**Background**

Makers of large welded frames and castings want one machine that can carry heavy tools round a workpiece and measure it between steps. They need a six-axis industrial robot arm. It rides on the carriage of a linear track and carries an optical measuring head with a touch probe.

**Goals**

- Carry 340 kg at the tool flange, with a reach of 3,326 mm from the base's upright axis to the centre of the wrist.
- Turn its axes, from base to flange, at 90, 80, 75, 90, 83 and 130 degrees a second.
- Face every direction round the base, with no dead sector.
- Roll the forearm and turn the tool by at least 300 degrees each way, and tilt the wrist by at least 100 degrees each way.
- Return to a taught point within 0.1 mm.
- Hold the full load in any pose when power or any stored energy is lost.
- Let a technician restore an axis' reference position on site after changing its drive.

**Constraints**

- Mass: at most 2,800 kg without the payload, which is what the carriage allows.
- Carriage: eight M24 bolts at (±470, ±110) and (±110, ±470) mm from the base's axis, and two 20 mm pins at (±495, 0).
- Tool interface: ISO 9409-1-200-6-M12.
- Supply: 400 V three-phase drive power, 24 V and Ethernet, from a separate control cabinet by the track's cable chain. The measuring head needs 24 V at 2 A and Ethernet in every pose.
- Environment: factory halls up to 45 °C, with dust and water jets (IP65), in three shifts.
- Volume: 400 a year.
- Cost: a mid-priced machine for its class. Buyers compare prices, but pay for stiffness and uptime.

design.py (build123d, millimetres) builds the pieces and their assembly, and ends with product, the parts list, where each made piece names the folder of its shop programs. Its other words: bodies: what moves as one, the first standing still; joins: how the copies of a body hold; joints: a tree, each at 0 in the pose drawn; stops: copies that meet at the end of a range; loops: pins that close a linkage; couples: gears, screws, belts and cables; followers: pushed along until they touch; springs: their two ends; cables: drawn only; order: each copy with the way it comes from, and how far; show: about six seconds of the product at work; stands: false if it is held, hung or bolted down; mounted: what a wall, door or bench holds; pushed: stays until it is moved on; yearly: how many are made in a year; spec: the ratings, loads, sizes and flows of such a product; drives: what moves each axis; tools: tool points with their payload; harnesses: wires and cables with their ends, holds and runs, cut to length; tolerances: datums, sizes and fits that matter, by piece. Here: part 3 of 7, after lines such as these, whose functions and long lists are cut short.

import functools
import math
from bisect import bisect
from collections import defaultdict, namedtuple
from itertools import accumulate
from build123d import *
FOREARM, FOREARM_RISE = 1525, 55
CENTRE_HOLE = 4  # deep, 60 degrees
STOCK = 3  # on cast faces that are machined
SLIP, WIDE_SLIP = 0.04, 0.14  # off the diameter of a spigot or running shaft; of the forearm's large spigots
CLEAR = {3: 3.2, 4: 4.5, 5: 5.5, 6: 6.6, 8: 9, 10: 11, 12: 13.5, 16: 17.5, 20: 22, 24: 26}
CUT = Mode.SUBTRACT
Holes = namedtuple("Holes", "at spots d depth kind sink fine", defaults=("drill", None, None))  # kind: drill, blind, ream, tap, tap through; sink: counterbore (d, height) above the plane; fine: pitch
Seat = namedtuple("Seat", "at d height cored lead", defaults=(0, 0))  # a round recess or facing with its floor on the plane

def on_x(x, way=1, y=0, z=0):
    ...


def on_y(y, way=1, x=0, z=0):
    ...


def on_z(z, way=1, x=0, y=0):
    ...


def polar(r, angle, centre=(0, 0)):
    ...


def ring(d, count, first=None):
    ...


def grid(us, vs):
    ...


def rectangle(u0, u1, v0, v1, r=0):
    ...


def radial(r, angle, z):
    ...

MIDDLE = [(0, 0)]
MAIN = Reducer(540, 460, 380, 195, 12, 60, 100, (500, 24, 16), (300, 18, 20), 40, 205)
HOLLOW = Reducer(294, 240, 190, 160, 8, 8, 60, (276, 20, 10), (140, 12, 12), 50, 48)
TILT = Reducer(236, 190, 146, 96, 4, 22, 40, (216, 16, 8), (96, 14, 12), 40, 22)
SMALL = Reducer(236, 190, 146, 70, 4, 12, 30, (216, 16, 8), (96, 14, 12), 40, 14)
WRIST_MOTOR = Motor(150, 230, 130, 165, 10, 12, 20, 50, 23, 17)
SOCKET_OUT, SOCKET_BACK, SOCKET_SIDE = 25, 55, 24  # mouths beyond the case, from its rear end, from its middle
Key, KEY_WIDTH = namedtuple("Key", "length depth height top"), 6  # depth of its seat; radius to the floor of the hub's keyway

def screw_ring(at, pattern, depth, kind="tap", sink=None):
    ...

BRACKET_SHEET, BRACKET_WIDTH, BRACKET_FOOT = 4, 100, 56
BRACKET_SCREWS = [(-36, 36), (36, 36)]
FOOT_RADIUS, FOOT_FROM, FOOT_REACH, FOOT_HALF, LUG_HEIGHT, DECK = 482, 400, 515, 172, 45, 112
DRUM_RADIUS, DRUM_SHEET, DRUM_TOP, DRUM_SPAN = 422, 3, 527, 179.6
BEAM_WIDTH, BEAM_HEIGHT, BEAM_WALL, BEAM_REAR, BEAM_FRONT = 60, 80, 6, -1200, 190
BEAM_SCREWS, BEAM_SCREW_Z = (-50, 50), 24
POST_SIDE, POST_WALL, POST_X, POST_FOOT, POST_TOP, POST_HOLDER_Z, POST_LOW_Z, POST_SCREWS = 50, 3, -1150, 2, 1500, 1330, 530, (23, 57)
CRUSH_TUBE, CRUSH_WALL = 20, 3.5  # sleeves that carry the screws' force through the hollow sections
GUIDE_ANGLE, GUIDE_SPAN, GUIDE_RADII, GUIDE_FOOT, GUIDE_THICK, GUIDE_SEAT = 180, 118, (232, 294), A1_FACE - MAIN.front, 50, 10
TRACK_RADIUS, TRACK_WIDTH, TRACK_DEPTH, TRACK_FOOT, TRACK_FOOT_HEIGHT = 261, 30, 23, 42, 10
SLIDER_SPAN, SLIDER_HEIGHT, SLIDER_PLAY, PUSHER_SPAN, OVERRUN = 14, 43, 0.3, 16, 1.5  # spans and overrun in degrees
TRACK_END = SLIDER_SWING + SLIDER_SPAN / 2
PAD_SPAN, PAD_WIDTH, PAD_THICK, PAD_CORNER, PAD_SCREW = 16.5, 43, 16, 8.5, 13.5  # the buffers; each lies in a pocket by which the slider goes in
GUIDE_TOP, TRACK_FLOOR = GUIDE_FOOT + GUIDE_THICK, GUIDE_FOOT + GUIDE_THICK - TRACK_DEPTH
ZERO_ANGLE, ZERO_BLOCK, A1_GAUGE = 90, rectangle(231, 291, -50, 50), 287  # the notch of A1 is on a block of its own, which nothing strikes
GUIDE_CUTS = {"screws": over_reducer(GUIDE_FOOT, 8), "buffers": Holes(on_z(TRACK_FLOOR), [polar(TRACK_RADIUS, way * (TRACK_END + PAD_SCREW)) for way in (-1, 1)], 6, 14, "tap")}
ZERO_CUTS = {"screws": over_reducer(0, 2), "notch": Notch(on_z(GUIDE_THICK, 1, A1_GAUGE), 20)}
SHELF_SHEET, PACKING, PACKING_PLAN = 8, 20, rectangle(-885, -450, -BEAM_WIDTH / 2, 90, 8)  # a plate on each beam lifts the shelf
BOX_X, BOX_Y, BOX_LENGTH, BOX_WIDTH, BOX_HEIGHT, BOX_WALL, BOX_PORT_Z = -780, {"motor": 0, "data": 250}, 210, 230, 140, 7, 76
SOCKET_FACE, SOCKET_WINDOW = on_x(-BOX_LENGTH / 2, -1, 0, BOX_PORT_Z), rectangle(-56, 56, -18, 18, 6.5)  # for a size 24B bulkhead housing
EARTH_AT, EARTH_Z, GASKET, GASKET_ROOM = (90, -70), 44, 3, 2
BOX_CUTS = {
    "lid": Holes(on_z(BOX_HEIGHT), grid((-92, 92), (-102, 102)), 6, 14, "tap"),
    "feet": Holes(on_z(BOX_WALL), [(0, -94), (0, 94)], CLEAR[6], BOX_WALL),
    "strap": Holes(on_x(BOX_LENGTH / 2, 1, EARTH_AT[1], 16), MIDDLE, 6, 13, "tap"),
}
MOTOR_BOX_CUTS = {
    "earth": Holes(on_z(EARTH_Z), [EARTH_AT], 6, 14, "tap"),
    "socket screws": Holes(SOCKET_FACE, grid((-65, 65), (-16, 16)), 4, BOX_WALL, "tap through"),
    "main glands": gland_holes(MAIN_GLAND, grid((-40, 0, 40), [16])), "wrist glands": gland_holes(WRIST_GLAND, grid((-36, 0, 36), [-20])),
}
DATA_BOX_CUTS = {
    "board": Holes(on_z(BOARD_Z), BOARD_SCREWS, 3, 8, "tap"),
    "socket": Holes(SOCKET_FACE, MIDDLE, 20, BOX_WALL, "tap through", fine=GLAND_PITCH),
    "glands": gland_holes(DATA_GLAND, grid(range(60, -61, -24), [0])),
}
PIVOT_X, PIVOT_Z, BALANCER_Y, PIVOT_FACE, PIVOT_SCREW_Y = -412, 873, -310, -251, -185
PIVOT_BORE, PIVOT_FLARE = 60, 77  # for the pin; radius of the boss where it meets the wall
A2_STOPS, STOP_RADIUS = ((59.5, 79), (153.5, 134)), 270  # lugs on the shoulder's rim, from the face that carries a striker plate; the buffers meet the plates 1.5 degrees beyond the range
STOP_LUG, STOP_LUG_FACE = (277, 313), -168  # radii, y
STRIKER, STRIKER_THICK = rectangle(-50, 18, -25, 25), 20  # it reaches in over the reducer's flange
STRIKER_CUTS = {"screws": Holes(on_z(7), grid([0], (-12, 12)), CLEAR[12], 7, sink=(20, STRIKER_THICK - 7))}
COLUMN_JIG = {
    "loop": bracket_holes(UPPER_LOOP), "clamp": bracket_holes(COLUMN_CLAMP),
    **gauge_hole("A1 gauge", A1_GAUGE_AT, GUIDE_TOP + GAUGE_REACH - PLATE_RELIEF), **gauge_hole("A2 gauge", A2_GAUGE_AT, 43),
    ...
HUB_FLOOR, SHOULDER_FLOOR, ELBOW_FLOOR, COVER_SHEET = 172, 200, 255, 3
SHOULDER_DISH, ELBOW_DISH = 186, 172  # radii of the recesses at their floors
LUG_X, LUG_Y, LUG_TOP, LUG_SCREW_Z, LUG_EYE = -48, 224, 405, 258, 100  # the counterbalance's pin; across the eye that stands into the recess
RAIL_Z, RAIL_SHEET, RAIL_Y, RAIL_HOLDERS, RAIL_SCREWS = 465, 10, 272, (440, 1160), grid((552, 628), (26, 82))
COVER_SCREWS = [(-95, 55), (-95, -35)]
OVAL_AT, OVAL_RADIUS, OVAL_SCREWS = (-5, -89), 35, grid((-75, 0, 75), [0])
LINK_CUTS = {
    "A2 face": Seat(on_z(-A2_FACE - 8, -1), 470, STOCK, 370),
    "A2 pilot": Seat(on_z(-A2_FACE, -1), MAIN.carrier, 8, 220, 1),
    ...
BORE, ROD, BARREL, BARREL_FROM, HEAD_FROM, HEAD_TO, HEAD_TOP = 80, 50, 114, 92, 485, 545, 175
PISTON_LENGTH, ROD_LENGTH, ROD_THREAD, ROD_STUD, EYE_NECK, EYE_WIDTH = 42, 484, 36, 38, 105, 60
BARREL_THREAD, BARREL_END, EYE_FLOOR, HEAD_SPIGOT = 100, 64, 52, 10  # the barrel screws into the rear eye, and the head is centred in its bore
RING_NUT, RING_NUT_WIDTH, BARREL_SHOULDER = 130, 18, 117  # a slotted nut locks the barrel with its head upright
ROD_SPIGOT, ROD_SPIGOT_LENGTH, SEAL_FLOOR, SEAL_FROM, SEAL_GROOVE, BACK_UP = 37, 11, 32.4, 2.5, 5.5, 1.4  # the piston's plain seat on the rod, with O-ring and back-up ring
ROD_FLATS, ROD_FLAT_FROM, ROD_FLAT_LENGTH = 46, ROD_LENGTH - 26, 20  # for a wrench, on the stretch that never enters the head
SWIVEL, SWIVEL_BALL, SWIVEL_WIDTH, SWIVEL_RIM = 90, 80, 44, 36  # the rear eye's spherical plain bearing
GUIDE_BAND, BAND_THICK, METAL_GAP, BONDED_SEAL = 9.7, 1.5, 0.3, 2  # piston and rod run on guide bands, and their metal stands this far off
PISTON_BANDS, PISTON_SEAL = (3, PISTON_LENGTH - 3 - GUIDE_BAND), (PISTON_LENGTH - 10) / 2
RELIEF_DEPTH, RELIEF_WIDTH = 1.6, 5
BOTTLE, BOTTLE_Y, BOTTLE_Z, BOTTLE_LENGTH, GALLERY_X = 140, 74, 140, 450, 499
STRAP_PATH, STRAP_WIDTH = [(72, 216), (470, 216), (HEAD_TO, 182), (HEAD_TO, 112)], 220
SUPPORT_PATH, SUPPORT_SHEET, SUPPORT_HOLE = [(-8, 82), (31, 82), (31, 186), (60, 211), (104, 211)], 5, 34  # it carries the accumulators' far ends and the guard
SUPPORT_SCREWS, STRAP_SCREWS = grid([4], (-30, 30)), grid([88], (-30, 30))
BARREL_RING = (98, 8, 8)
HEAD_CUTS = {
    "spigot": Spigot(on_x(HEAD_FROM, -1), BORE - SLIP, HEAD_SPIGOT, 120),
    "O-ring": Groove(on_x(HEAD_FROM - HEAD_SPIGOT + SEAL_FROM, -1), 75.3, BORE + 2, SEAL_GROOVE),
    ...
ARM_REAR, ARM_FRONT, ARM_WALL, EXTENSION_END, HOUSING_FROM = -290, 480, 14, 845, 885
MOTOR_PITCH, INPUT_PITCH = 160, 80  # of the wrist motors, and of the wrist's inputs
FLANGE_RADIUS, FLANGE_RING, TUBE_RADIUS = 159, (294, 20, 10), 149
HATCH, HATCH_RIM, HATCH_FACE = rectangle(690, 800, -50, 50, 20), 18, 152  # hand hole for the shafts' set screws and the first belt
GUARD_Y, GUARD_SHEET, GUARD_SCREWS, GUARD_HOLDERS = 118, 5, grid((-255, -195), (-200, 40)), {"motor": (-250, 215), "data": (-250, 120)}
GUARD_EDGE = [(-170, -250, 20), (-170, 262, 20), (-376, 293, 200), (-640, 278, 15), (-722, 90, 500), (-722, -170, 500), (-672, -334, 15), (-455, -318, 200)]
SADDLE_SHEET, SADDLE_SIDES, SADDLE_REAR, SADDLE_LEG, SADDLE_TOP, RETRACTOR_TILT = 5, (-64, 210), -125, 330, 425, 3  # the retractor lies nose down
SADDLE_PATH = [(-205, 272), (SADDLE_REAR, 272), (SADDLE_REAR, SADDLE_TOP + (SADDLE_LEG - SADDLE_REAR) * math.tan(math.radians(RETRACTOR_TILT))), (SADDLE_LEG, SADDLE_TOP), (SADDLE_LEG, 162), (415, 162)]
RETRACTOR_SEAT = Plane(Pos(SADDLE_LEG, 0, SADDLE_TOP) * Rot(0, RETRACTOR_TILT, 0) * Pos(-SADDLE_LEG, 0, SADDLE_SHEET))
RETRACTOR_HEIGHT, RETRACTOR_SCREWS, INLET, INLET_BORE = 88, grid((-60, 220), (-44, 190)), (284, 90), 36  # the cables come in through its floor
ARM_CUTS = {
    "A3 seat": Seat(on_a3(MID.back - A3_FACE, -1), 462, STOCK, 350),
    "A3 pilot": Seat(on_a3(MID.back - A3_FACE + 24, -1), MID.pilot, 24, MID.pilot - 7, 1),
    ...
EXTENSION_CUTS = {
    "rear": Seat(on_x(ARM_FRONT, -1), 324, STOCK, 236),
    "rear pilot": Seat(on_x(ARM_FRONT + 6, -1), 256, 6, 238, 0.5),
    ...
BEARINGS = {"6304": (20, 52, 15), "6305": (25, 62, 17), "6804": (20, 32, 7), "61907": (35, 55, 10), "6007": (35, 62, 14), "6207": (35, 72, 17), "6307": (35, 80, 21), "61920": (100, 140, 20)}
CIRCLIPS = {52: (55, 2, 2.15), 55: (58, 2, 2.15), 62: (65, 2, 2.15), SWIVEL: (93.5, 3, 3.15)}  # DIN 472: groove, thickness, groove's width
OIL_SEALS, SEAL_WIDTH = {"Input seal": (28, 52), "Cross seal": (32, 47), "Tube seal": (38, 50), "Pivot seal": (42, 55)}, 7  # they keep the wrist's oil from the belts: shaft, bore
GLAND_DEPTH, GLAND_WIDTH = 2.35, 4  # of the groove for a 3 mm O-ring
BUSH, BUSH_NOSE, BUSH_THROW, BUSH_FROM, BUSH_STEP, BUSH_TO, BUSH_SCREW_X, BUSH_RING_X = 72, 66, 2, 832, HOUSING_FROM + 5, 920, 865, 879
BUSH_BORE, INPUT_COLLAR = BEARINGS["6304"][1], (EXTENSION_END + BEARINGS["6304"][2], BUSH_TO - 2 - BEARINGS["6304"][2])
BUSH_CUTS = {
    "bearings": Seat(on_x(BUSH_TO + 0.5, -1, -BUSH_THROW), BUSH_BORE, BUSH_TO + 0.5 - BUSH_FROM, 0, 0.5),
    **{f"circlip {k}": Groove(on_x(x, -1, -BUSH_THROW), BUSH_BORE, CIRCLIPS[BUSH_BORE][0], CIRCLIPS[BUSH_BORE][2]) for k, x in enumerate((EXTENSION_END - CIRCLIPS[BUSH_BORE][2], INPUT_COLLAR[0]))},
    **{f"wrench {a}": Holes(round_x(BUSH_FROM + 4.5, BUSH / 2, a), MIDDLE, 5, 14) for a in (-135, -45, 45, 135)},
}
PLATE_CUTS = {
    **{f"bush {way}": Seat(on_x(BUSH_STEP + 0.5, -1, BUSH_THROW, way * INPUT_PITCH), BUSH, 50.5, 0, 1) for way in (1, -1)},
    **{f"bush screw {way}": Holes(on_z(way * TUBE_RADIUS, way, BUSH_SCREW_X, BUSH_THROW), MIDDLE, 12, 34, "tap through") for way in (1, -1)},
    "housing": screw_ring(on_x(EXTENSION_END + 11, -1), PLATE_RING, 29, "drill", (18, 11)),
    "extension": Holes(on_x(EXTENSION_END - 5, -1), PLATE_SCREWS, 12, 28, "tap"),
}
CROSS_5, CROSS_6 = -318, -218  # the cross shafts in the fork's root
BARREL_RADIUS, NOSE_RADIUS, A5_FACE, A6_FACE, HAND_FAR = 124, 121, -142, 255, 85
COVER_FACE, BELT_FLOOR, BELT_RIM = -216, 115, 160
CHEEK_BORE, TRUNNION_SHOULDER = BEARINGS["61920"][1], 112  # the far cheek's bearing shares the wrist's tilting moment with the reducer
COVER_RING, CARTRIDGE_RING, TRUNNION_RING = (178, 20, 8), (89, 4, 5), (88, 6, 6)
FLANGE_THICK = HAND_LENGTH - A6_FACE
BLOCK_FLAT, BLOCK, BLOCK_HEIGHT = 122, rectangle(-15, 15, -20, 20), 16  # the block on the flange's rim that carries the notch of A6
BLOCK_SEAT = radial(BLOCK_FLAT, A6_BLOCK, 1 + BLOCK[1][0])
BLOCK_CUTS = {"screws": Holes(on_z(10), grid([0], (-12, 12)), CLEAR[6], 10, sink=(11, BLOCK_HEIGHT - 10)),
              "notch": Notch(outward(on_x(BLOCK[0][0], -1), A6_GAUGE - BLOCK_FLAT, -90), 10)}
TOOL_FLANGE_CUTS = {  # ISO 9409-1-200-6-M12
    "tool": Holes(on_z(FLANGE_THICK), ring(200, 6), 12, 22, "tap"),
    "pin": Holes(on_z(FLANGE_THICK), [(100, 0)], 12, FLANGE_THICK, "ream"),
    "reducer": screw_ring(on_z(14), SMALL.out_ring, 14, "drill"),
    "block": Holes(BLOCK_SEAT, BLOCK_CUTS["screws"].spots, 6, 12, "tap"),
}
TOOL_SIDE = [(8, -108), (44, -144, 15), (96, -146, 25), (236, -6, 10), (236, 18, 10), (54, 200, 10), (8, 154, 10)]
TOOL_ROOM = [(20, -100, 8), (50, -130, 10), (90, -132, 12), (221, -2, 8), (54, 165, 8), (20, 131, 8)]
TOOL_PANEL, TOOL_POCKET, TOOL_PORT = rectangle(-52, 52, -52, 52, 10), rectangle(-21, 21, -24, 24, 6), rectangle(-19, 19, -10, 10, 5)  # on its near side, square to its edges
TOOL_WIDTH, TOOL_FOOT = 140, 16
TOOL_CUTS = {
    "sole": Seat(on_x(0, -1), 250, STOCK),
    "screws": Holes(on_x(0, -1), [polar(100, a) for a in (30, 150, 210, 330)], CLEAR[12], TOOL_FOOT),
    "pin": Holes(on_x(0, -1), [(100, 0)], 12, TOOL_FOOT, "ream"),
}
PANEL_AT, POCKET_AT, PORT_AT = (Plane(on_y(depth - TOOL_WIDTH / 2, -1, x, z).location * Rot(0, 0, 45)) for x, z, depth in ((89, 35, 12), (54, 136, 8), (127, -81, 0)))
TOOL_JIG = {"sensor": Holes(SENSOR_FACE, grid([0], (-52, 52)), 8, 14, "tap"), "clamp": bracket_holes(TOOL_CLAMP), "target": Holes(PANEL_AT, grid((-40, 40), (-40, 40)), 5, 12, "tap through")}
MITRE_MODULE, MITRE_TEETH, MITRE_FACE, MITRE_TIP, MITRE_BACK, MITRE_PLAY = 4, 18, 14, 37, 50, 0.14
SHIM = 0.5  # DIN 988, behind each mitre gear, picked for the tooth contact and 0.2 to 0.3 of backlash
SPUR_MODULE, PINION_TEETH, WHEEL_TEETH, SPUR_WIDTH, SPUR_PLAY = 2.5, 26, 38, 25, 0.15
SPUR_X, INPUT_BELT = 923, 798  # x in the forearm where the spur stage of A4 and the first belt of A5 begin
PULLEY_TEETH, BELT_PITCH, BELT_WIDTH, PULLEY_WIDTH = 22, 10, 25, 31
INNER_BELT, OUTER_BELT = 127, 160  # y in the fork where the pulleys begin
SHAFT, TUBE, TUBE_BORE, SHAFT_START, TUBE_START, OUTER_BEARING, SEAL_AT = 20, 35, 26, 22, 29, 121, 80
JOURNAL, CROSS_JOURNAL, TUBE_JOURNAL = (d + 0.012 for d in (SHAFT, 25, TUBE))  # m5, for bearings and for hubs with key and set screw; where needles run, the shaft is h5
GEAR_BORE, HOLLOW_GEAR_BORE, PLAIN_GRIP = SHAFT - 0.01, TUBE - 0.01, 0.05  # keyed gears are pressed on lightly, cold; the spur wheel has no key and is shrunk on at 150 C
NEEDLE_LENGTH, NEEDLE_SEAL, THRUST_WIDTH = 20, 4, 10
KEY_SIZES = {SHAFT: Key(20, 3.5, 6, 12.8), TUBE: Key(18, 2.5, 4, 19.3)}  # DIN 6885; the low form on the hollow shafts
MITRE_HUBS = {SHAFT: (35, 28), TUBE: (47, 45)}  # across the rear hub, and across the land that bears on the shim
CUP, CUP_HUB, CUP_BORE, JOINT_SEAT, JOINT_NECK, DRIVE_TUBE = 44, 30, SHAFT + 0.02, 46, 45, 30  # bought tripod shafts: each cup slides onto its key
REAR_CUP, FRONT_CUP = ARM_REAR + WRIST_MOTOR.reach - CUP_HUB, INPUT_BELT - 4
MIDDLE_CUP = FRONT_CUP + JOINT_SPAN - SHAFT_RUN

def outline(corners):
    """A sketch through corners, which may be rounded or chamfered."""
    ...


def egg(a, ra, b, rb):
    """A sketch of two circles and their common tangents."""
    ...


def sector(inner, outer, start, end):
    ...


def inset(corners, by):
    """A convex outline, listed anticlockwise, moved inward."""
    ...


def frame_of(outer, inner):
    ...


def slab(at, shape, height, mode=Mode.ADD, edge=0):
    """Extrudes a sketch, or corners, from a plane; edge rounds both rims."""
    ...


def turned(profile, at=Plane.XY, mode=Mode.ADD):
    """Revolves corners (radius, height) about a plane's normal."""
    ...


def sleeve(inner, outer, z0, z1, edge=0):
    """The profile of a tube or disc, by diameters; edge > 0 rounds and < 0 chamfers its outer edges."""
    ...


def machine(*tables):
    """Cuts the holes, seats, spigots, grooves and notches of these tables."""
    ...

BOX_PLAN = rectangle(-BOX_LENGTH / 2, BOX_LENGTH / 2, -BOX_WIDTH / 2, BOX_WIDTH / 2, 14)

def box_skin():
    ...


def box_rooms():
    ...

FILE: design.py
def connection_box(cuts, *windows):
    """Both boxes are machined from one casting."""
    with BuildPart() as box:
        add(box_skin())
        add(box_rooms(), mode=CUT)
        slab(on_z(BOX_HEIGHT), inset(BOX_PLAN, -2), 10, CUT)
        slab(on_z(BOX_HEIGHT - GASKET_ROOM), frame_of(inset(BOX_PLAN, -2), inset(BOX_PLAN, BOX_WALL + 1)), 10, CUT)  # the lid seats on the corners, the gasket on the rim
        for window in windows:
            slab(SOCKET_FACE, window, -BOX_WALL, CUT)
        machine(BOX_CUTS, cuts)
    return box.part


def make_junction_box():
    return connection_box(MOTOR_BOX_CUTS, SOCKET_WINDOW)


def make_data_box():
    return connection_box(DATA_BOX_CUTS)


@functools.cache
def tool_skin():
    with BuildPart() as skin:
        slab(on_y(TOOL_WIDTH / 2, -1), TOOL_SIDE, TOOL_WIDTH, edge=5)
        turned([(0, -STOCK), (120, -STOCK), (119, TOOL_FOOT, 3), (0, TOOL_FOOT)], on_x(0))
    return skin.part


@functools.cache
def tool_rooms():
    with BuildPart() as rooms:
        slab(on_y(50, -1), TOOL_ROOM, 96, edge=5)
        slab(PANEL_AT, TOOL_PANEL, 40)
        slab(POCKET_AT, TOOL_POCKET, 36, edge=3)
        slab(PORT_AT.offset(-40), TOOL_PORT, 68)
        slab(on_y(98, -1), [(36, -14, 12), (78, -112, 12), (176, -14, 12)], 70, edge=6)
    return rooms.part


def make_tool_bracket():
    with BuildPart() as bracket:
        add(tool_skin())
        add(tool_rooms(), mode=CUT)
        machine(TOOL_CUTS, TOOL_JIG)
    return bracket.part


# ================================================================ turned pieces, as profiles (radius, height)
def bearing_bore(d, start, end, mouth):
    """A bore for bearings from its shoulder back to its mouth, with a DIN 472 groove before the first one."""
    groove, _, width = CIRCLIPS[d]
    return [(d / 2, end), (d / 2, start), (groove / 2, start), (groove / 2, start - width), (d / 2, start - width), (d / 2, mouth, -0.5)]


def two_seats(inner, seal, outer):
    """The bore for a shaft's two bearings and the seal between them, from its outer end. A circlip holds the inner bearing; the outer one floats."""
    (_, near, near_width), (_, far, far_width), rim = BEARINGS[inner], BEARINGS[outer], OIL_SEALS[seal][1] / 2
    floor, shoulder = OUTER_BEARING - far_width - 0.5, MITRE_BACK + near_width
    return [(far / 2, OUTER_BEARING, -0.5), (far / 2, floor), (far / 2 - 4, floor), (far / 2 - 4, floor - 2), (rim - 2, floor - 2), (rim - 2, SEAL_AT), (rim, SEAL_AT), (rim, shoulder + 2, -0.5),
            (near / 2 - 2.5, shoulder + 2), (near / 2 - 2.5, shoulder), *bearing_bore(near, MITRE_BACK, shoulder, 45)]


def stepped(diameters, stations):
    """A shaft's outside. A step has a lead-in wherever it stands proud of its neighbour."""
    proud = lambda k, other: not 0 <= other < len(diameters) or diameters[other] < diameters[k]
    return [(d / 2, stations[k + end], *[-0.6] * proud(k, k + 2 * end - 1)) for k, d in enumerate(diameters) for end in (0, 1)]


def centred(diameters, stations):
    """A solid shaft with a centre hole in each end."""
    mouth, start, end = CENTRE_HOLE / math.sqrt(3), stations[0], stations[-1]
    return [(mouth, start), *stepped(diameters, stations), (mouth, end), (0, end - CENTRE_HOLE), (0, start + CENTRE_HOLE)]


def needle_mouth(end, z):
    """A hollow shaft's bore, opened a little from its end down to the seat that begins at z."""
    return [(NEEDLE_MOUTH / 2, end), (NEEDLE_MOUTH / 2, z + math.copysign(1, end - z)), (TUBE_BORE / 2, z)]


def grooved(r, floor, z, width):
    return [(r, z), (floor, z), (floor, z + width), (r, z + width)]


def ring_groove(d, z):
    """For an O-ring that seals in a bore of d."""
    return grooved((d - SLIP) / 2, d / 2 - GLAND_DEPTH, z, GLAND_WIDTH)


def waist(d, z):
    """The groove for an M12 set screw."""
    return grooved(d / 2, d / 2 - PIN_GROOVE, z - 6.5, 13)


def headed(d, length, head, high, groove):
    return [(CENTRE_HOLE / math.sqrt(3), -length), (d / 2, -length, -1.5), *waist(d, -groove), (d / 2, 0), (head / 2, 0, -0.5), (head / 2, high, -2), (0, high), (0, CENTRE_HOLE - length)]


def studded(d, way, z, length=ROD_STUD):
    """A threaded end of the piston rod, from its shoulder at z."""
    return [(d / 2 - RELIEF_DEPTH, z), (d / 2 - RELIEF_DEPTH, z + way * RELIEF_WIDTH), (d / 2, z + way * RELIEF_WIDTH), (d / 2, z + way * length, -2), (0, z + way * length)]


INPUT_START = FRONT_CUP - CUP_HUB
REAR_PIN, LUG_PIN, PIN_GROOVE, REAR_PIN_Y = PIVOT_BORE - SLIP, 50 - SLIP, 3, 2 * BALANCER_Y - PIVOT_FACE
PISTON_RADIUS, PIVOT_NEEDLE, NEEDLE_MOUTH = BORE / 2 - METAL_GAP, INNER_BELT - 8 - NEEDLE_LENGTH, TUBE_BORE + 0.2  # needle bearings lie clear of the key seats
COVER_DEPTH = A5_FACE - COVER_FACE
PLATE_COLLAR = tuple(x - INPUT_START for x in INPUT_COLLAR)
TUBE_END, TUBE_BEARING = FOREARM + CROSS_5 - INPUT_BELT, EXTENSION_END + 0.5  # x of the bearing at the tube's rear end, which floats
DRAWN_BORE, NEEDLE_SEATS = TUBE_BORE - 0.5, (MITRE_BACK + 1, TUBE_END - 64)  # an HK 2020 at each end of the tube carries the inner shaft
CARTRIDGE_RING_Z, TRUNNION_RING_Z, PISTON_SEAT = 106, 76, PISTON_LENGTH - ROD_SPIGOT_LENGTH - 2


def collar_between(inner, outer):
    return MITRE_BACK + BEARINGS[inner][2], OUTER_BEARING - BEARINGS[outer][2]


STEPS = {  # diameters, and the stations between which they lie; the largest runs in the oil seal
    **{f"{name} cross shaft": ((JOURNAL, CROSS_JOURNAL, OIL_SEALS["Cross seal"][0], CROSS_JOURNAL, JOURNAL), (SHAFT_START, MITRE_BACK, *collar_between("6305", "6305"), belt, belt + PULLEY_WIDTH))
       for name, belt in (("long", OUTER_BELT), ("short", INNER_BELT))},
    **{f"{name} shaft": ((JOURNAL, OIL_SEALS["Input seal"][0], JOURNAL), (0, *PLATE_COLLAR, end - INPUT_START)) for name, end in (("pinion", SPUR_X + SPUR_WIDTH), ("pulley", BUSH_TO + 1))},
    "hollow pivot shaft": ((TUBE_JOURNAL, OIL_SEALS["Pivot seal"][0], TUBE_JOURNAL), (TUBE_START, *collar_between("6007", "6207"), INNER_BELT + PULLEY_WIDTH)),
    "tube shaft": ((TUBE_JOURNAL, OIL_SEALS["Tube seal"][0], TUBE_JOURNAL), (TUBE_START, MITRE_BACK + BEARINGS["6307"][2], FOREARM + CROSS_5 - TUBE_BEARING - BEARINGS["61907"][2], TUBE_END)),
}
PROFILES = {
    "cartridge": [(40 - SLIP / 2, 45, -1), *ring_groove(80, CARTRIDGE_RING_Z), (40 - SLIP / 2, BELT_FLOOR), (49, BELT_FLOOR, -0.3), (49, OUTER_BEARING, -0.5), *two_seats("6305", "Cross seal", "6305")],
    "trunnion": [(38 - SLIP / 2, 45, -1), *ring_groove(76, TRUNNION_RING_Z), (38 - SLIP / 2, HAND_FAR), (50, HAND_FAR, -1), (50, TRUNNION_SHOULDER), (54, TRUNNION_SHOULDER, -0.3), (54, OUTER_BEARING, -0.5),
                 *two_seats("6007", "Pivot seal", "6207")],
    **{name: centred(*STEPS[name]) for name in ("long cross shaft", "short cross shaft", "pinion shaft", "pulley shaft")},
    "hollow pivot shaft": [*stepped(*STEPS["hollow pivot shaft"]), *needle_mouth(INNER_BELT + PULLEY_WIDTH, PIVOT_NEEDLE + NEEDLE_LENGTH + NEEDLE_SEAL), (TUBE_BORE / 2, TUBE_START)],
    "tube shaft": [*stepped(*STEPS["tube shaft"]), *needle_mouth(TUBE_END, NEEDLE_SEATS[1] + NEEDLE_LENGTH + NEEDLE_SEAL),
                   *grooved(TUBE_BORE / 2, DRAWN_BORE / 2, NEEDLE_SEATS[1], NEEDLE_SEATS[0] + NEEDLE_LENGTH - NEEDLE_SEATS[1]), *needle_mouth(TUBE_START, NEEDLE_SEATS[0])[::-1]],

    "bush": [(0, BUSH_FROM), ((BUSH - SLIP) / 2, BUSH_FROM, -0.5), *waist(BUSH - SLIP, BUSH_SCREW_X), *ring_groove(BUSH, BUSH_RING_X), ((BUSH - SLIP) / 2, BUSH_STEP, -1), (BUSH_NOSE / 2, BUSH_STEP),
             (BUSH_NOSE / 2, BUSH_TO, -1), (0, BUSH_TO)],
    "plate": [(125 - WIDE_SLIP / 2, EXTENSION_END - 5, -0.5), (125 - WIDE_SLIP / 2, EXTENSION_END), (TUBE_RADIUS, EXTENSION_END, -1), (TUBE_RADIUS, HOUSING_FROM, -1), (123 - WIDE_SLIP / 2, HOUSING_FROM),
              (123 - WIDE_SLIP / 2, HOUSING_FROM + 5, -0.5), (25, HOUSING_FROM + 5, -0.5), (25, EXTENSION_END + 11), *bearing_bore(55, EXTENSION_END, EXTENSION_END + 11, EXTENSION_END - 5)],
    "round cover": [(30 - SLIP / 2, -3, -0.5), (30 - SLIP / 2, 0), (75 - SLIP / 2, 0, -1), (75 - SLIP / 2, COVER_DEPTH), (104, COVER_DEPTH, -0.5), (104, COVER_DEPTH + 12, -3), (58, COVER_DEPTH + 12, -1), (58, 15), (15, 15), (15, -3)],
    "cap": [(58.04, -12, -0.8), (58.04, -8), (55.7, -8), (55.7, -4), (58.04, -4), (58.04, 0), (60, 0), (60, 8, -3), (0, 8), (0, -12)],
    "tool flange": [(30 - SLIP / 2, -3, -0.5), (30 - SLIP / 2, 0), (125 - SLIP / 2, 0, -3), (125 - SLIP / 2, FLANGE_THICK, -1), (62.5, FLANGE_THICK, -1), (62.5, FLANGE_THICK - 8),
                    (58, FLANGE_THICK - 8), (58, 14), (15, 14), (15, -3)],
    "rear pin": headed(REAR_PIN, 206, 120, 10, PIVOT_SCREW_Y - REAR_PIN_Y),
    "lug pin": headed(LUG_PIN, 162, 70, 5, LUG_TOP - 2 - LUG_SCREW_Z),
    "piston": [(ROD_THREAD / 2, 0), (PISTON_RADIUS, 0, -1), *grooved(PISTON_RADIUS, BORE / 2 - BAND_THICK, PISTON_BANDS[0], GUIDE_BAND), *grooved(PISTON_RADIUS, 34, PISTON_SEAL, 10),
               *grooved(PISTON_RADIUS, BORE / 2 - BAND_THICK, PISTON_BANDS[1], GUIDE_BAND), (PISTON_RADIUS, PISTON_LENGTH, -1),
               (ROD_SPIGOT / 2, PISTON_LENGTH, -1), (ROD_SPIGOT / 2, PISTON_SEAT), (ROD_THREAD / 2, PISTON_SEAT)],
    "rod": [*studded(ROD_THREAD, -1, -ROD_SPIGOT_LENGTH, PISTON_LENGTH - 1 - ROD_SPIGOT_LENGTH)[::-1], ((ROD_SPIGOT - SLIP) / 2, -ROD_SPIGOT_LENGTH),
            *grooved((ROD_SPIGOT - SLIP) / 2, SEAL_FLOOR / 2, -SEAL_FROM - SEAL_GROOVE, SEAL_GROOVE), ((ROD_SPIGOT - SLIP) / 2, 0),
            (ROD / 2 - 0.03, 0, -2), (ROD / 2 - 0.03, ROD_LENGTH, -2), *studded(ROD_THREAD, 1, ROD_LENGTH)],
    "barrel": [(BORE / 2, BARREL_END), (BARREL_THREAD / 2, BARREL_END, -2), *grooved(BARREL_THREAD / 2, BARREL_THREAD / 2 - RELIEF_DEPTH, BARREL_SHOULDER - RELIEF_WIDTH, RELIEF_WIDTH)[:3],
               (BARREL / 2, BARREL_SHOULDER), (BARREL / 2, HEAD_FROM), (BORE / 2 + 0.7, HEAD_FROM), (BORE / 2, HEAD_FROM - 2)],
    "eye socket": [(0, EYE_FLOOR), (BARREL_THREAD / 2 - 1, EYE_FLOOR), (BARREL_THREAD / 2 - 1, BARREL_END - 4), (BARREL_THREAD / 2, BARREL_END - 4), (BARREL_THREAD / 2, BARREL_FROM), (0, BARREL_FROM)],
}
INNER_SHAFT = (-48, FOREARM + CROSS_6 - MIDDLE_CUP + CUP_HUB)
PIVOT_SHAFT = (A5_FACE + TILT.length - 10, OUTER_BELT + PULLEY_WIDTH)
RACES = {"inner shaft": (MITRE_BACK + 1, INNER_SHAFT[1]), "pivot shaft": (PIVOT_NEEDLE - 5, PIVOT_NEEDLE + NEEDLE_LENGTH + 5)}  # the stretches that are ground to h5
THRUST_SEAT = CROSS_6 - CROSS_5 + TUBE_START - THRUST_WIDTH  # a ball thrust bearing on the tube's end takes the inner shaft's gear thrust
THRUST_SLEEVE = sleeve(SHAFT + 0.1, 30, MITRE_BACK, THRUST_SEAT, -0.5)
MITRE_KEY, HOLLOW_KEY = (SHAFT_START + MITRE_BACK) / 2, (TUBE_START + MITRE_BACK) / 2
KEYS = {  # middles of the keyways
    "long cross shaft": (MITRE_KEY, OUTER_BELT + 16), "short cross shaft": (MITRE_KEY, INNER_BELT + 16),
    "pinion shaft": (CUP_HUB / 2, SPUR_X + 12 - INPUT_START), "pulley shaft": (CUP_HUB / 2, INPUT_BELT + 16 - INPUT_START),
    "inner shaft": (MITRE_KEY, INNER_SHAFT[1] - CUP_HUB / 2), "pivot shaft": (PIVOT_SHAFT[0] + 15, OUTER_BELT + 16),
    "hollow pivot shaft": (HOLLOW_KEY, INNER_BELT + 16), "tube shaft": (HOLLOW_KEY, TUBE_END - PULLEY_WIDTH),
}
CARTRIDGE_CUTS = {"screws": screw_ring(on_z(OUTER_BEARING), CARTRIDGE_RING, OUTER_BEARING - BELT_FLOOR, "drill")}
TRUNNION_CUTS = {"screws": screw_ring(on_z(114), TRUNNION_RING, 114 - HAND_FAR, "drill", (11, 7))}
ROUND_COVER_CUTS = {"reducer": screw_ring(on_z(0, -1), SMALL.out_ring, 15, "drill"), "fork": screw_ring(on_z(COVER_DEPTH + 4), COVER_RING, 4, "drill", (15, 8))}
CUP_CUTS = {"screw": Holes(on_x(CUP / 2, 1, 0, CUP_HUB / 2), MIDDLE, 5, 10, "tap through")}
BARREL_CUTS = {"head": screw_ring(on_x(HEAD_FROM), BARREL_RING, 18)}
PISTON_CUTS = {"wrench": Holes(on_z(0, -1), ring(54, 2, 0), 6, 8, "blind")}


def revolved(profile, cuts=None, keys=(), at=Plane.XY, on=SHAFT):
    with BuildPart() as piece:
        turned(profile, at)
        for z in keys:
            slab(key_floor(on, z), key_outline(on), KEY_WIDTH, CUT)
        if cuts:
            machine(cuts)
    return piece.part


def key_floor(on, z=0):
    return Plane((on / 2 - KEY_SIZES[on].depth, 0, z), (0, 0, 1), (1, 0, 0))


def key_outline(on):
    half = (KEY_SIZES[on].length - KEY_WIDTH) / 2
    return egg((-half, 0), KEY_WIDTH / 2, (half, 0), KEY_WIDTH / 2)


def hub_keyway(z0, z1, width=KEY_WIDTH, top=KEY_SIZES[SHAFT].top):
    slab(on_z(z0), rectangle(0, top, -width / 2, width / 2), z1 - z0, CUT)


def make_bearing_cartridge():
    return revolved(PROFILES["cartridge"], CARTRIDGE_CUTS)


def make_trunnion():
    return revolved(PROFILES["trunnion"], TRUNNION_CUTS)


def make_long_cross_shaft():
    return revolved(PROFILES["long cross shaft"], keys=KEYS["long cross shaft"])


def make_short_cross_shaft():
    return revolved(PROFILES["short cross shaft"], keys=KEYS["short cross shaft"])


def make_hollow_pivot_shaft():
    return revolved(PROFILES["hollow pivot shaft"], keys=KEYS["hollow pivot shaft"], on=TUBE)


def make_pinion_shaft():
    return revolved(PROFILES["pinion shaft"], keys=KEYS["pinion shaft"])


def make_pulley_shaft():
    return revolved(PROFILES["pulley shaft"], keys=KEYS["pulley shaft"])


def make_eccentric_bush():
    return revolved(PROFILES["bush"], BUSH_CUTS, at=on_x(0))


def make_inner_shaft():
    (start, end), (race, _) = INNER_SHAFT, RACES["inner shaft"]
    return revolved([(0, start), (JOURNAL / 2, start), (JOURNAL / 2, race), (SHAFT / 2, race), (SHAFT / 2, end), (0, end)], keys=KEYS["inner shaft"])


def make_pivot_shaft():
    (start, end), (race, race_end) = PIVOT_SHAFT, RACES["pivot shaft"]
    return revolved([(0, start), (JOURNAL / 2, start), *grooved(JOURNAL / 2, SHAFT / 2, race, race_end - race), (JOURNAL / 2, end), (0, end)], keys=KEYS["pivot shaft"])


def make_tube_shaft():
    return revolved(PROFILES["tube shaft"], keys=KEYS["tube shaft"], on=TUBE)


def make_thrust_sleeve():
    return revolved(THRUST_SLEEVE)


def make_bearing_plate():
    return revolved(PROFILES["plate"], PLATE_CUTS, at=on_x(0))


def make_round_cover():
    return revolved(PROFILES["round cover"], ROUND_COVER_CUTS)


def make_cover_cap():
    return revolved(PROFILES["cap"])


def make_tool_flange():
    with BuildPart() as flange:
        turned(PROFILES["tool flange"])
        slab(BLOCK_SEAT, rectangle(-40, 40, -40, 40), 10, CUT)
        machine(TOOL_FLANGE_CUTS)
    return flange.part


def make_rear_pin():
    return revolved(PROFILES["rear pin"])


def make_lug_pin():
    return revolved(PROFILES["lug pin"])


SPACERS = {"beam sleeve": (CRUSH_TUBE, CRUSH_WALL, BEAM_WIDTH - BEAM_WALL), "post sleeve": (CRUSH_TUBE, CRUSH_WALL, POST_SIDE - POST_WALL),  # across, wall, length
           "short roller spacer": (20, 5, INNER_BELT + 1.5 - BELT_FLOOR), "long roller spacer": (20, 5, OUTER_BELT + 1.5 - BELT_FLOOR),
           "pin spacer": (70, 4.5, PIVOT_FACE - BALANCER_Y - SWIVEL_WIDTH / 2)}


def spacer(name):
    d, wall, length = SPACERS[name]
    return revolved(sleeve(d - 2 * wall, d, 0, length))


def make_beam_sleeve():
    return spacer("beam sleeve")


def make_post_sleeve():
    return spacer("post sleeve")


def make_short_roller_spacer():
    return spacer("short roller spacer")


def make_long_roller_spacer():
    return spacer("long roller spacer")


def make_pin_spacer():
    return spacer("pin spacer")


def make_piston():
    return revolved(PROFILES["piston"], PISTON_CUTS)


def make_piston_rod():
    with BuildPart() as rod:
        turned(PROFILES["rod"])
        for way in (1, -1):
            slab(on_x(way * ROD_FLATS / 2, way, 0, ROD_FLAT_FROM + ROD_FLAT_LENGTH / 2), rectangle(-ROD / 2, ROD / 2, -ROD_FLAT_LENGTH / 2, ROD_FLAT_LENGTH / 2), ROD - ROD_FLATS, CUT)
    return rod.part


def make_barrel():
    """It is turned in the rear eye until the head stands upright, and locked there by the ring nut."""
    return revolved(PROFILES["barrel"], BARREL_CUTS, at=on_x(0))


# ================================================================ gears
def involute(r, base):
    angle = math.acos(min(1, base / r))
    return math.tan(angle) - angle


def spur_gear(teeth, bore, keyed):
    pitch = SPUR_MODULE * teeth / 2
    base, root, tip = pitch * math.cos(math.radians(20)), pitch - 1.25 * SPUR_MODULE, pitch + SPUR_MODULE
    half = lambda r: math.degrees(math.pi / 2 / teeth - SPUR_PLAY / 2 / pitch + involute(pitch, base) - involute(r, base))
    foot = pitch - 0.8 * SPUR_MODULE
    flare = math.degrees(0.22 * SPUR_MODULE / root)
    with BuildPart() as gear:
        with BuildSketch():
            with BuildLine():
                for k in range(teeth):
                    a = k * 360 / teeth
                    for way in (-1, 1):
                        Line(polar(root, a + way * (half(foot) + flare)), polar(foot, a + way * half(foot)))
                        ThreePointArc(*(polar(r, a + way * half(r)) for r in (foot, pitch, tip)))
                    Line(polar(tip, a - half(tip)), polar(tip, a + half(tip)))
                    Line(polar(root, a + half(foot) + flare), polar(root, a + 360 / teeth - half(foot) - flare))
            make_face()
            Circle(bore / 2, mode=CUT)
        extrude(amount=SPUR_WIDTH)
        if keyed:
            hub_keyway(0, SPUR_WIDTH)
    return gear.part


def make_spur_pinion():
    return spur_gear(PINION_TEETH, GEAR_BORE, True)


def make_spur_wheel():
    return spur_gear(WHEEL_TEETH, HOLLOW.bore - PLAIN_GRIP, False)


CONE = MITRE_MODULE * MITRE_TEETH / math.sqrt(2)  # from the apex to the heel of the teeth
TOE = 1 - MITRE_FACE / CONE


def on_cone(height, share):
    """(radius, z) of a point that stands height over the pitch cone, at this share of the way from apex to heel."""
    return (CONE + height) * share / math.sqrt(2), (CONE - height) * share / math.sqrt(2)


def mitre_flank():
    """Half a tooth gap at the heel, from root to beyond the tip: (height, half width)."""
    base, teeth = CONE * math.cos(math.radians(20)), MITRE_TEETH * math.sqrt(2)
    radii = [CONE + k * MITRE_MODULE for k in (-1.2, -0.6, -0.2, 0.2, 0.6, 1.3)]
    angles = [math.pi / 2 / teeth + MITRE_PLAY / 2 / CONE + involute(r, base) - involute(CONE, base) for r in radii]
    return [(r * math.cos(a) - CONE, r * math.sin(a)) for r, a in zip(radii, angles)]


def mitre_blank(bore):
    heel, toe, top = on_cone(-1.6 * MITRE_MODULE, 1), on_cone(-1.6 * MITRE_MODULE, TOE), 0.9 * MITRE_MODULE
    trimmed = on_cone(top, MITRE_TIP / on_cone(top, 1)[0])
    front = [(17, toe[1]), (17, SHAFT_START, -0.5), (bore / 2, SHAFT_START)] if bore == GEAR_BORE else [(bore / 2, toe[1])]
    hub, land = (d / 2 for d in MITRE_HUBS[round(bore)])
    back = MITRE_BACK - SHIM
    return [(bore / 2, back, -0.5), (land, back), (land, back - 0.5), (hub, back - 0.5), (hub, 43.5), (heel[0] - 43.5 + heel[1], 43.5),
            (MITRE_TIP, MITRE_MODULE * MITRE_TEETH - MITRE_TIP), trimmed, on_cone(top, TOE), toe, *front]


def mitre_gear(bore):
    flank = mitre_flank()
    with BuildPart(mode=Mode.PRIVATE) as gap:
        ends = [[(on_cone(h, share)[0], w, on_cone(h, share)[1]) for h, w in [(h, -w) for h, w in flank[::-1]] + flank] for share in (TOE - 0.02, 1.02)]
        loft([Face(Wire.make_polygon(points)) for points in ends], ruled=True)
    with BuildPart() as gear:
        turned(mitre_blank(bore))
        with PolarLocations(0, MITRE_TEETH):
            add(gap.part, mode=CUT)
        hub_keyway(SHAFT_START, MITRE_BACK, top=KEY_SIZES[round(bore)].top)
    return gear.part


def make_mitre_gear():
    return mitre_gear(GEAR_BORE)


def make_hollow_mitre_gear():
    return mitre_gear(HOLLOW_GEAR_BORE)


# ================================================================ milled pieces of the counterbalance and the stops
REAR_EYE_SIDE, REAR_EYE_WIDTH = [(-82, -82, 81), (38, -82, 60), (66, -61, 14), (BARREL_FROM, -61), (BARREL_FROM, 61), (66, 61, 14), (38, 82, 60), (-82, 82, 81)], 116
ROD_EYE_SIDE = [(-EYE_NECK, -32), (-60, -32, 20), (-30, -52, 30), (52, -52, 51), (52, 52, 51), (-30, 52, 30), (-60, 32, 20), (-EYE_NECK, 32)]
HEAD_FRONT = [(-58, -58, 46), (58, -58, 46), (58, 80, 20), (110, 112, 12), (110, HEAD_TOP, 8), (-110, HEAD_TOP, 8), (-110, 112, 12), (-58, 80, 20)]
REAR_EYE_BORE = [(0, -REAR_EYE_WIDTH / 2), (0, REAR_EYE_WIDTH / 2), (SWIVEL / 2 - 4, REAR_EYE_WIDTH / 2), (SWIVEL / 2 - 4, SWIVEL_RIM / 2),
                 *bearing_bore(SWIVEL, -SWIVEL_RIM / 2, SWIVEL_RIM / 2, -REAR_EYE_WIDTH / 2)[:-1], (SWIVEL / 2, 0.5 - REAR_EYE_WIDTH / 2), (SWIVEL / 2 + 0.5, -REAR_EYE_WIDTH / 2)]
ROD_EYE_CUTS = {"bush": Seat(on_y(EYE_WIDTH / 2, -1), 60, EYE_WIDTH), "rod": Holes(on_x(-EYE_NECK, -1), MIDDLE, ROD_THREAD, ROD_STUD + 4, "tap")}
REAR_EYE_CUTS = {
    "support": Holes(on_z(SUPPORT_PATH[0][1]), SUPPORT_SCREWS, 8, 14, "tap"),
    "breather": Holes(on_y(-REAR_EYE_WIDTH / 2, -1, EYE_FLOOR + 5, -42), MIDDLE, 10, 12, "tap"),
    "breather way": Holes(on_y(-REAR_EYE_WIDTH / 2, -1, EYE_FLOOR + 5, -42), MIDDLE, 5, 38),
}


def make_rear_eye():
    with BuildPart() as eye:
        slab(on_y(REAR_EYE_WIDTH / 2, -1), REAR_EYE_SIDE, REAR_EYE_WIDTH)
        turned(PROFILES["eye socket"], on_x(0), CUT)
        turned(REAR_EYE_BORE, on_y(0), CUT)
        machine(REAR_EYE_CUTS)
    return eye.part


def make_rod_eye():
    with BuildPart() as eye:
        slab(on_y(EYE_WIDTH / 2, -1), ROD_EYE_SIDE, EYE_WIDTH)
        machine(ROD_EYE_CUTS)
    return eye.part


def make_manifold_head():
    with BuildPart() as head:
        slab(on_x(HEAD_FROM), HEAD_FRONT, HEAD_TO - HEAD_FROM)
        turned(sleeve(0, BORE + 10, 0, HEAD_SPIGOT), HEAD_CUTS["spigot"].at)
        machine(HEAD_CUTS)
    return head.part


def guide_plan():
    return sector(*GUIDE_RADII, -GUIDE_SPAN / 2, GUIDE_SPAN / 2)


def track(width):
    with BuildSketch(mode=Mode.PRIVATE) as slot:
        SlotArc(Edge.make_three_point_arc(*(polar(TRACK_RADIUS, a) for a in (-TRACK_END - 1, 0, TRACK_END + 1))), width)
    return slot.face()


def on_track(width, start, end, corner=0):
    face = sector(TRACK_RADIUS - width / 2, TRACK_RADIUS + width / 2, start, end)
    return face.fillet_2d(corner, face.vertices()) if corner else face


def buffer_pockets():
    return [on_track(PAD_WIDTH + 1, *sorted((way * (TRACK_END - 0.1), way * (TRACK_END + PAD_SPAN + 0.1))), PAD_CORNER + 0.5) for way in (-1, 1)]


def make_stop_guide():
    with BuildPart() as guide:
        slab(on_z(GUIDE_FOOT), guide_plan(), GUIDE_THICK)
        for plan in (track(TRACK_WIDTH), *buffer_pockets()):
            slab(on_z(TRACK_FLOOR), plan, TRACK_DEPTH, CUT)
        slab(on_z(TRACK_FLOOR), track(TRACK_FOOT), TRACK_FOOT_HEIGHT, CUT)
        machine(GUIDE_CUTS)
    return guide.part


def slider_plan(width):
    return on_track(width - 2 * SLIDER_PLAY, -SLIDER_SPAN / 2, SLIDER_SPAN / 2)


def make_stop_slider():
    with BuildPart() as slider:
        slab(Plane.XY, slider_plan(TRACK_WIDTH), SLIDER_HEIGHT)
        slab(Plane.XY, slider_plan(TRACK_FOOT), TRACK_FOOT_HEIGHT - SLIDER_PLAY)
    return slider.part


def drilled_block(plan, height, cuts):
    with BuildPart() as block:
        slab(Plane.XY, plan, height)
        machine(cuts)
    return block.part


def make_striker_plate():
    return drilled_block(STRIKER, STRIKER_THICK, STRIKER_CUTS)


def make_zero_block():
    return drilled_block(ZERO_BLOCK, GUIDE_THICK, ZERO_CUTS)


def make_notch_block():
    return drilled_block(BLOCK, BLOCK_HEIGHT, BLOCK_CUTS)


# ================================================================ sheet and tube
def bend_radius(sheet):
    return 1.5 * sheet


def turn_at(a, b, c):
    """Degrees by which a path turns left at b."""
    return (math.degrees(math.atan2(c[1] - b[1], c[0] - b[0]) - math.atan2(b[1] - a[1], b[0] - a[0])) + 180) % 360 - 180


def folded(at, path, sheet, width, cuts):
    """A strip bent along a path, with the sheet on the path's left."""
    near, far = [], []
    for k, here in enumerate(path):
        a, b = (path[k - 1], here) if k else path[:2]
        turn = turn_at(a, here, path[k + 1]) if 0 < k < len(path) - 1 else 0
        heading = math.degrees(math.atan2(b[1] - a[1], b[0] - a[0]))
        near.append((*here, turn and bend_radius(sheet) + sheet * (turn > 0)))
        far.append((*polar(sheet / math.cos(math.radians(turn / 2)), heading + turn / 2 + 90, here), turn and bend_radius(sheet) + sheet * (turn < 0)))
    with BuildPart() as strip:
        slab(at, near + far[::-1], width)
        machine(cuts)
    return strip.part


def flat(shape, sheet, holes):
    """A flat blank on z = 0; holes: {diameter: spots}."""
    with BuildPart() as blank:
        slab(Plane.XY, shape, sheet)
        machine({d: Holes(on_z(sheet), spots, d, sheet) for d, spots in holes.items()})
    return blank.part


def bracket_strip(heights):
    cuts = {"foot": Holes(on_z(BRACKET_SHEET), BRACKET_SCREWS, CLEAR[8], BRACKET_SHEET), "holders": Holes(on_y(0, -1), grid([0], heights), CLEAR[8], BRACKET_SHEET)}
    return on_x(-BRACKET_WIDTH / 2), [(0, heights[-1] + 20), (0, 0), (BRACKET_FOOT, 0)], BRACKET_SHEET, BRACKET_WIDTH, cuts


SADDLE_HOLDERS = {"motor": (1, 110, 215), "data": (-1, 155, 205), "supply": (-1, -20, 372)}  # side of the front leg, y, z
SADDLE_STRIP = (on_y(SADDLE_SIDES[1], -1), SADDLE_PATH, SADDLE_SHEET, SADDLE_SIDES[1] - SADDLE_SIDES[0], {
    **{name: ARM_CUTS[name]._replace(at=ARM_CUTS[name].at.offset(SADDLE_SHEET), d=CLEAR[10], depth=SADDLE_SHEET, kind="drill") for name in ("saddle rear", "saddle front")},
    "retractor": Holes(RETRACTOR_SEAT, RETRACTOR_SCREWS, CLEAR[8], SADDLE_SHEET), "inlet": Holes(RETRACTOR_SEAT, [INLET], INLET_BORE + 10, SADDLE_SHEET),
    "holders": Holes(on_x(SADDLE_LEG + SADDLE_SHEET), [spot[1:] for spot in SADDLE_HOLDERS.values()], CLEAR[8], SADDLE_SHEET)})
STRAP_STRIP = (on_y(STRAP_WIDTH / 2, -1), STRAP_PATH, 3, STRAP_WIDTH, {
    "screws": HEAD_CUTS["strap"]._replace(at=HEAD_CUTS["strap"].at.offset(3), d=CLEAR[8], depth=3, kind="drill"), "plug": Holes(on_x(HEAD_TO + 3, 1, 0, BOTTLE_Z), MIDDLE, 28, 3),
    "support": Holes(on_z(STRAP_PATH[0][1] + 3), STRAP_SCREWS, CLEAR[6], 3)})
SUPPORT_TAPS = Holes(on_z(STRAP_PATH[0][1]), STRAP_SCREWS, 6, SUPPORT_SHEET, "tap through")
SUPPORT_CUTS = {"foot": Holes(on_z(SUPPORT_PATH[0][1] + SUPPORT_SHEET), SUPPORT_SCREWS, CLEAR[8], SUPPORT_SHEET),
                "stems": Holes(on_x(SUPPORT_PATH[1][0] - SUPPORT_SHEET, -1, 0, BOTTLE_Z), HEAD_CUTS["ports"].spots, SUPPORT_HOLE, SUPPORT_SHEET)}
SUPPORT_STRIP = (on_y(STRAP_WIDTH / 2, -1), SUPPORT_PATH, SUPPORT_SHEET, STRAP_WIDTH)


def shifted(holes):
    return [tuple(holes.at.from_local_coords(spot))[:2] for spot in holes.spots]


SHELF_SCREWS = grid((BOX_X - 80, BOX_X + 80), (-FOOT_REACH - BEAM_WIDTH / 2, FOOT_REACH + BEAM_WIDTH / 2))
SHELF_TAPS = Holes(on_z(SHELF_SHEET), [(BOX_X, y + v) for y in BOX_Y.values() for _, v in BOX_CUTS["feet"].spots], 6, SHELF_SHEET, "tap through")
TRAY_SHEET, TRAY_HALF, TRAY_HEIGHT, TRAY_FROM, TRAY_TO = 3, 100, 42, -530, -140  # two trays, one over the other, take the cables that come from the track
TRAY_TAPS = Holes(on_z(SHELF_SHEET), grid((BOX_X - 60, BOX_X + 60), (TRAY_FROM + 90, TRAY_TO - 50)), 8, SHELF_SHEET, "tap through")
TRAY_STRIP = (on_y(TRAY_TO, -1), [(BOX_X - TRAY_HALF, TRAY_HEIGHT), (BOX_X - TRAY_HALF, 0), (BOX_X + TRAY_HALF, 0), (BOX_X + TRAY_HALF, TRAY_HEIGHT)], TRAY_SHEET, TRAY_TO - TRAY_FROM,
              {"screws": Holes(on_z(TRAY_SHEET), TRAY_TAPS.spots, CLEAR[8], TRAY_SHEET)})
RING_RADII, RING_SHEET = (MAIN.pilot / 2 + 3, 300), 3  # the ring that covers the screws of the A2 reducer


def shoulder_ring():
    with BuildSketch(mode=Mode.PRIVATE) as sketch:
        Circle(RING_RADII[1])
        for angles in A2_STOPS:
            add(sector(STOP_LUG[0] - 3, STOP_LUG[1], min(angles) - 1, max(angles) + 1), mode=CUT)
    return sketch.face()

BLANKS = {
    "shoulder cover": (lambda: egg((0, 0), SHOULDER_DISH - 10, (110, 20), 80), COVER_SHEET, {CLEAR[6]: COVER_SCREWS + shifted(LINK_CUTS["oval plate"]), CLEAR[8]: shifted(LINK_CUTS["shoulder clamp"])}),
    "elbow cover": (lambda: egg((0, 0), ELBOW_DISH - 10, (-110, 0), 66), COVER_SHEET, {CLEAR[6]: LINK_CUTS["elbow cover"].spots}),
    "oval plate": (lambda: egg(OVAL_SCREWS[0], OVAL_RADIUS, OVAL_SCREWS[-1], OVAL_RADIUS), 5, {CLEAR[6]: OVAL_SCREWS}),
    "rail": (lambda: outline([(RAIL_HOLDERS[0] - 30, RAIL_Y + 24, 8), (RAIL_HOLDERS[0] - 30, RAIL_Y - 20, 8), (535, RAIL_Y - 20, 10), (535, 8, 8), (645, 8, 8), (645, RAIL_Y - 20, 10),
                              (RAIL_HOLDERS[1] + 25, RAIL_Y - 20, 8), (RAIL_HOLDERS[1] + 25, RAIL_Y + 24, 8)]), RAIL_SHEET, {CLEAR[8]: RAIL_SCREWS + grid(RAIL_HOLDERS, [RAIL_Y])}),
    "guard": (lambda: outline(GUARD_EDGE), GUARD_SHEET, {CLEAR[8]: GUARD_SCREWS + list(GUARD_HOLDERS.values()), 96: grid([ARM_REAR - WRIST_MOTOR.length + SOCKET_BACK], (-MOTOR_PITCH, 0, MOTOR_PITCH))}),
    "shelf": (lambda: outline(rectangle(BOX_X - 105, BOX_X + 105, -FOOT_REACH - BEAM_WIDTH + 2, FOOT_REACH + BEAM_WIDTH - 2, 10)), SHELF_SHEET, {CLEAR[6]: SHELF_SCREWS}),
    "packing": (lambda: outline(PACKING_PLAN), PACKING, {CLEAR[6]: [(x, 0) for x, _ in SHELF_SCREWS[::2]]}),
    "ring": (shoulder_ring, RING_SHEET, {CLEAR[6]: COLUMN_JIG["ring"].spots, 2 * RING_RADII[0]: MIDDLE}),
    "lid": (lambda: outline(BOX_PLAN), 3, {CLEAR[6]: BOX_CUTS["lid"].spots}),
    "hatch": (lambda: outline(inset(HATCH, -HATCH_RIM)), COVER_SHEET, {CLEAR[6]: EXTENSION_CUTS["hatch"].spots}),
}
DRUM_WINDOW = (28, 150, 226)  # half its angle, bottom, top
LINER_SHEET, LINER_SPAN, LINER_BOTTOM, LINER_HEIGHT = 15, 170, 146, 280  # sliding liner where the A1 loop rolls along the drum
LINER_SCREWS = grid((-80, 80), (LINER_BOTTOM + 40, LINER_BOTTOM + LINER_HEIGHT - 40))  # angle, height
LINER_TAPS = {spot: Holes(radial(DRUM_RADIUS, *spot), MIDDLE, 6, LINER_SHEET, "tap through") for spot in LINER_SCREWS}
BEAM_CUTS = {
    "base": Holes(on_y(-BEAM_WIDTH / 2, -1), grid(BEAM_SCREWS, [BEAM_SCREW_Z]) + grid([POST_X], POST_SCREWS), CLEAR[12], BEAM_WIDTH),
    "sleeves": Holes(on_y(BEAM_WIDTH / 2), grid(BEAM_SCREWS, [-BEAM_SCREW_Z]) + [(POST_X, -z) for z in POST_SCREWS], CRUSH_TUBE + 0.5, BEAM_WALL),
    "shelf": Holes(on_z(BEAM_HEIGHT), [(x, 0) for x, _ in SHELF_SCREWS[::2]], 6, BEAM_WALL, "tap through"),
}
POST_CUTS = {"beam": Holes(on_y(-POST_SIDE / 2, -1), grid([0], POST_SCREWS), CLEAR[12], POST_SIDE), "holder": Holes(on_y(-POST_SIDE / 2, -1), [(0, POST_HOLDER_Z)], CLEAR[8], POST_WALL),
             "low holder": Holes(on_x(-POST_SIDE / 2, -1, 0, POST_LOW_Z), MIDDLE, CLEAR[8], POST_WALL),
             "sleeves": Holes(on_y(POST_SIDE / 2), [(0, -z) for z in POST_SCREWS], CRUSH_TUBE + 0.5, POST_WALL),
             "access": Holes(on_y(POST_SIDE / 2, 1, 0, POST_HOLDER_Z), MIDDLE, 16, POST_WALL), "low access": Holes(on_x(POST_SIDE / 2, 1, 0, POST_LOW_Z), MIDDLE, 16, POST_WALL)}


def blank(name):
    shape, sheet, holes = BLANKS[name]
    return flat(shape(), sheet, holes)


def make_shoulder_cover():
    return blank("shoulder cover")


def make_elbow_cover():
    return blank("elbow cover")


def make_oval_plate():
    return blank("oval plate")


def make_conduit_rail():
    return blank("rail")


def make_elbow_guard():
    return blank("guard")


def make_box_shelf():
    with BuildPart() as shelf:
        add(blank("shelf"))
        machine({"boxes": SHELF_TAPS, "trays": TRAY_TAPS})
    return shelf.part


def make_packing_plate():
    return blank("packing")


def make_shoulder_ring():
    return blank("ring")


def make_box_lid():
    return blank("lid")
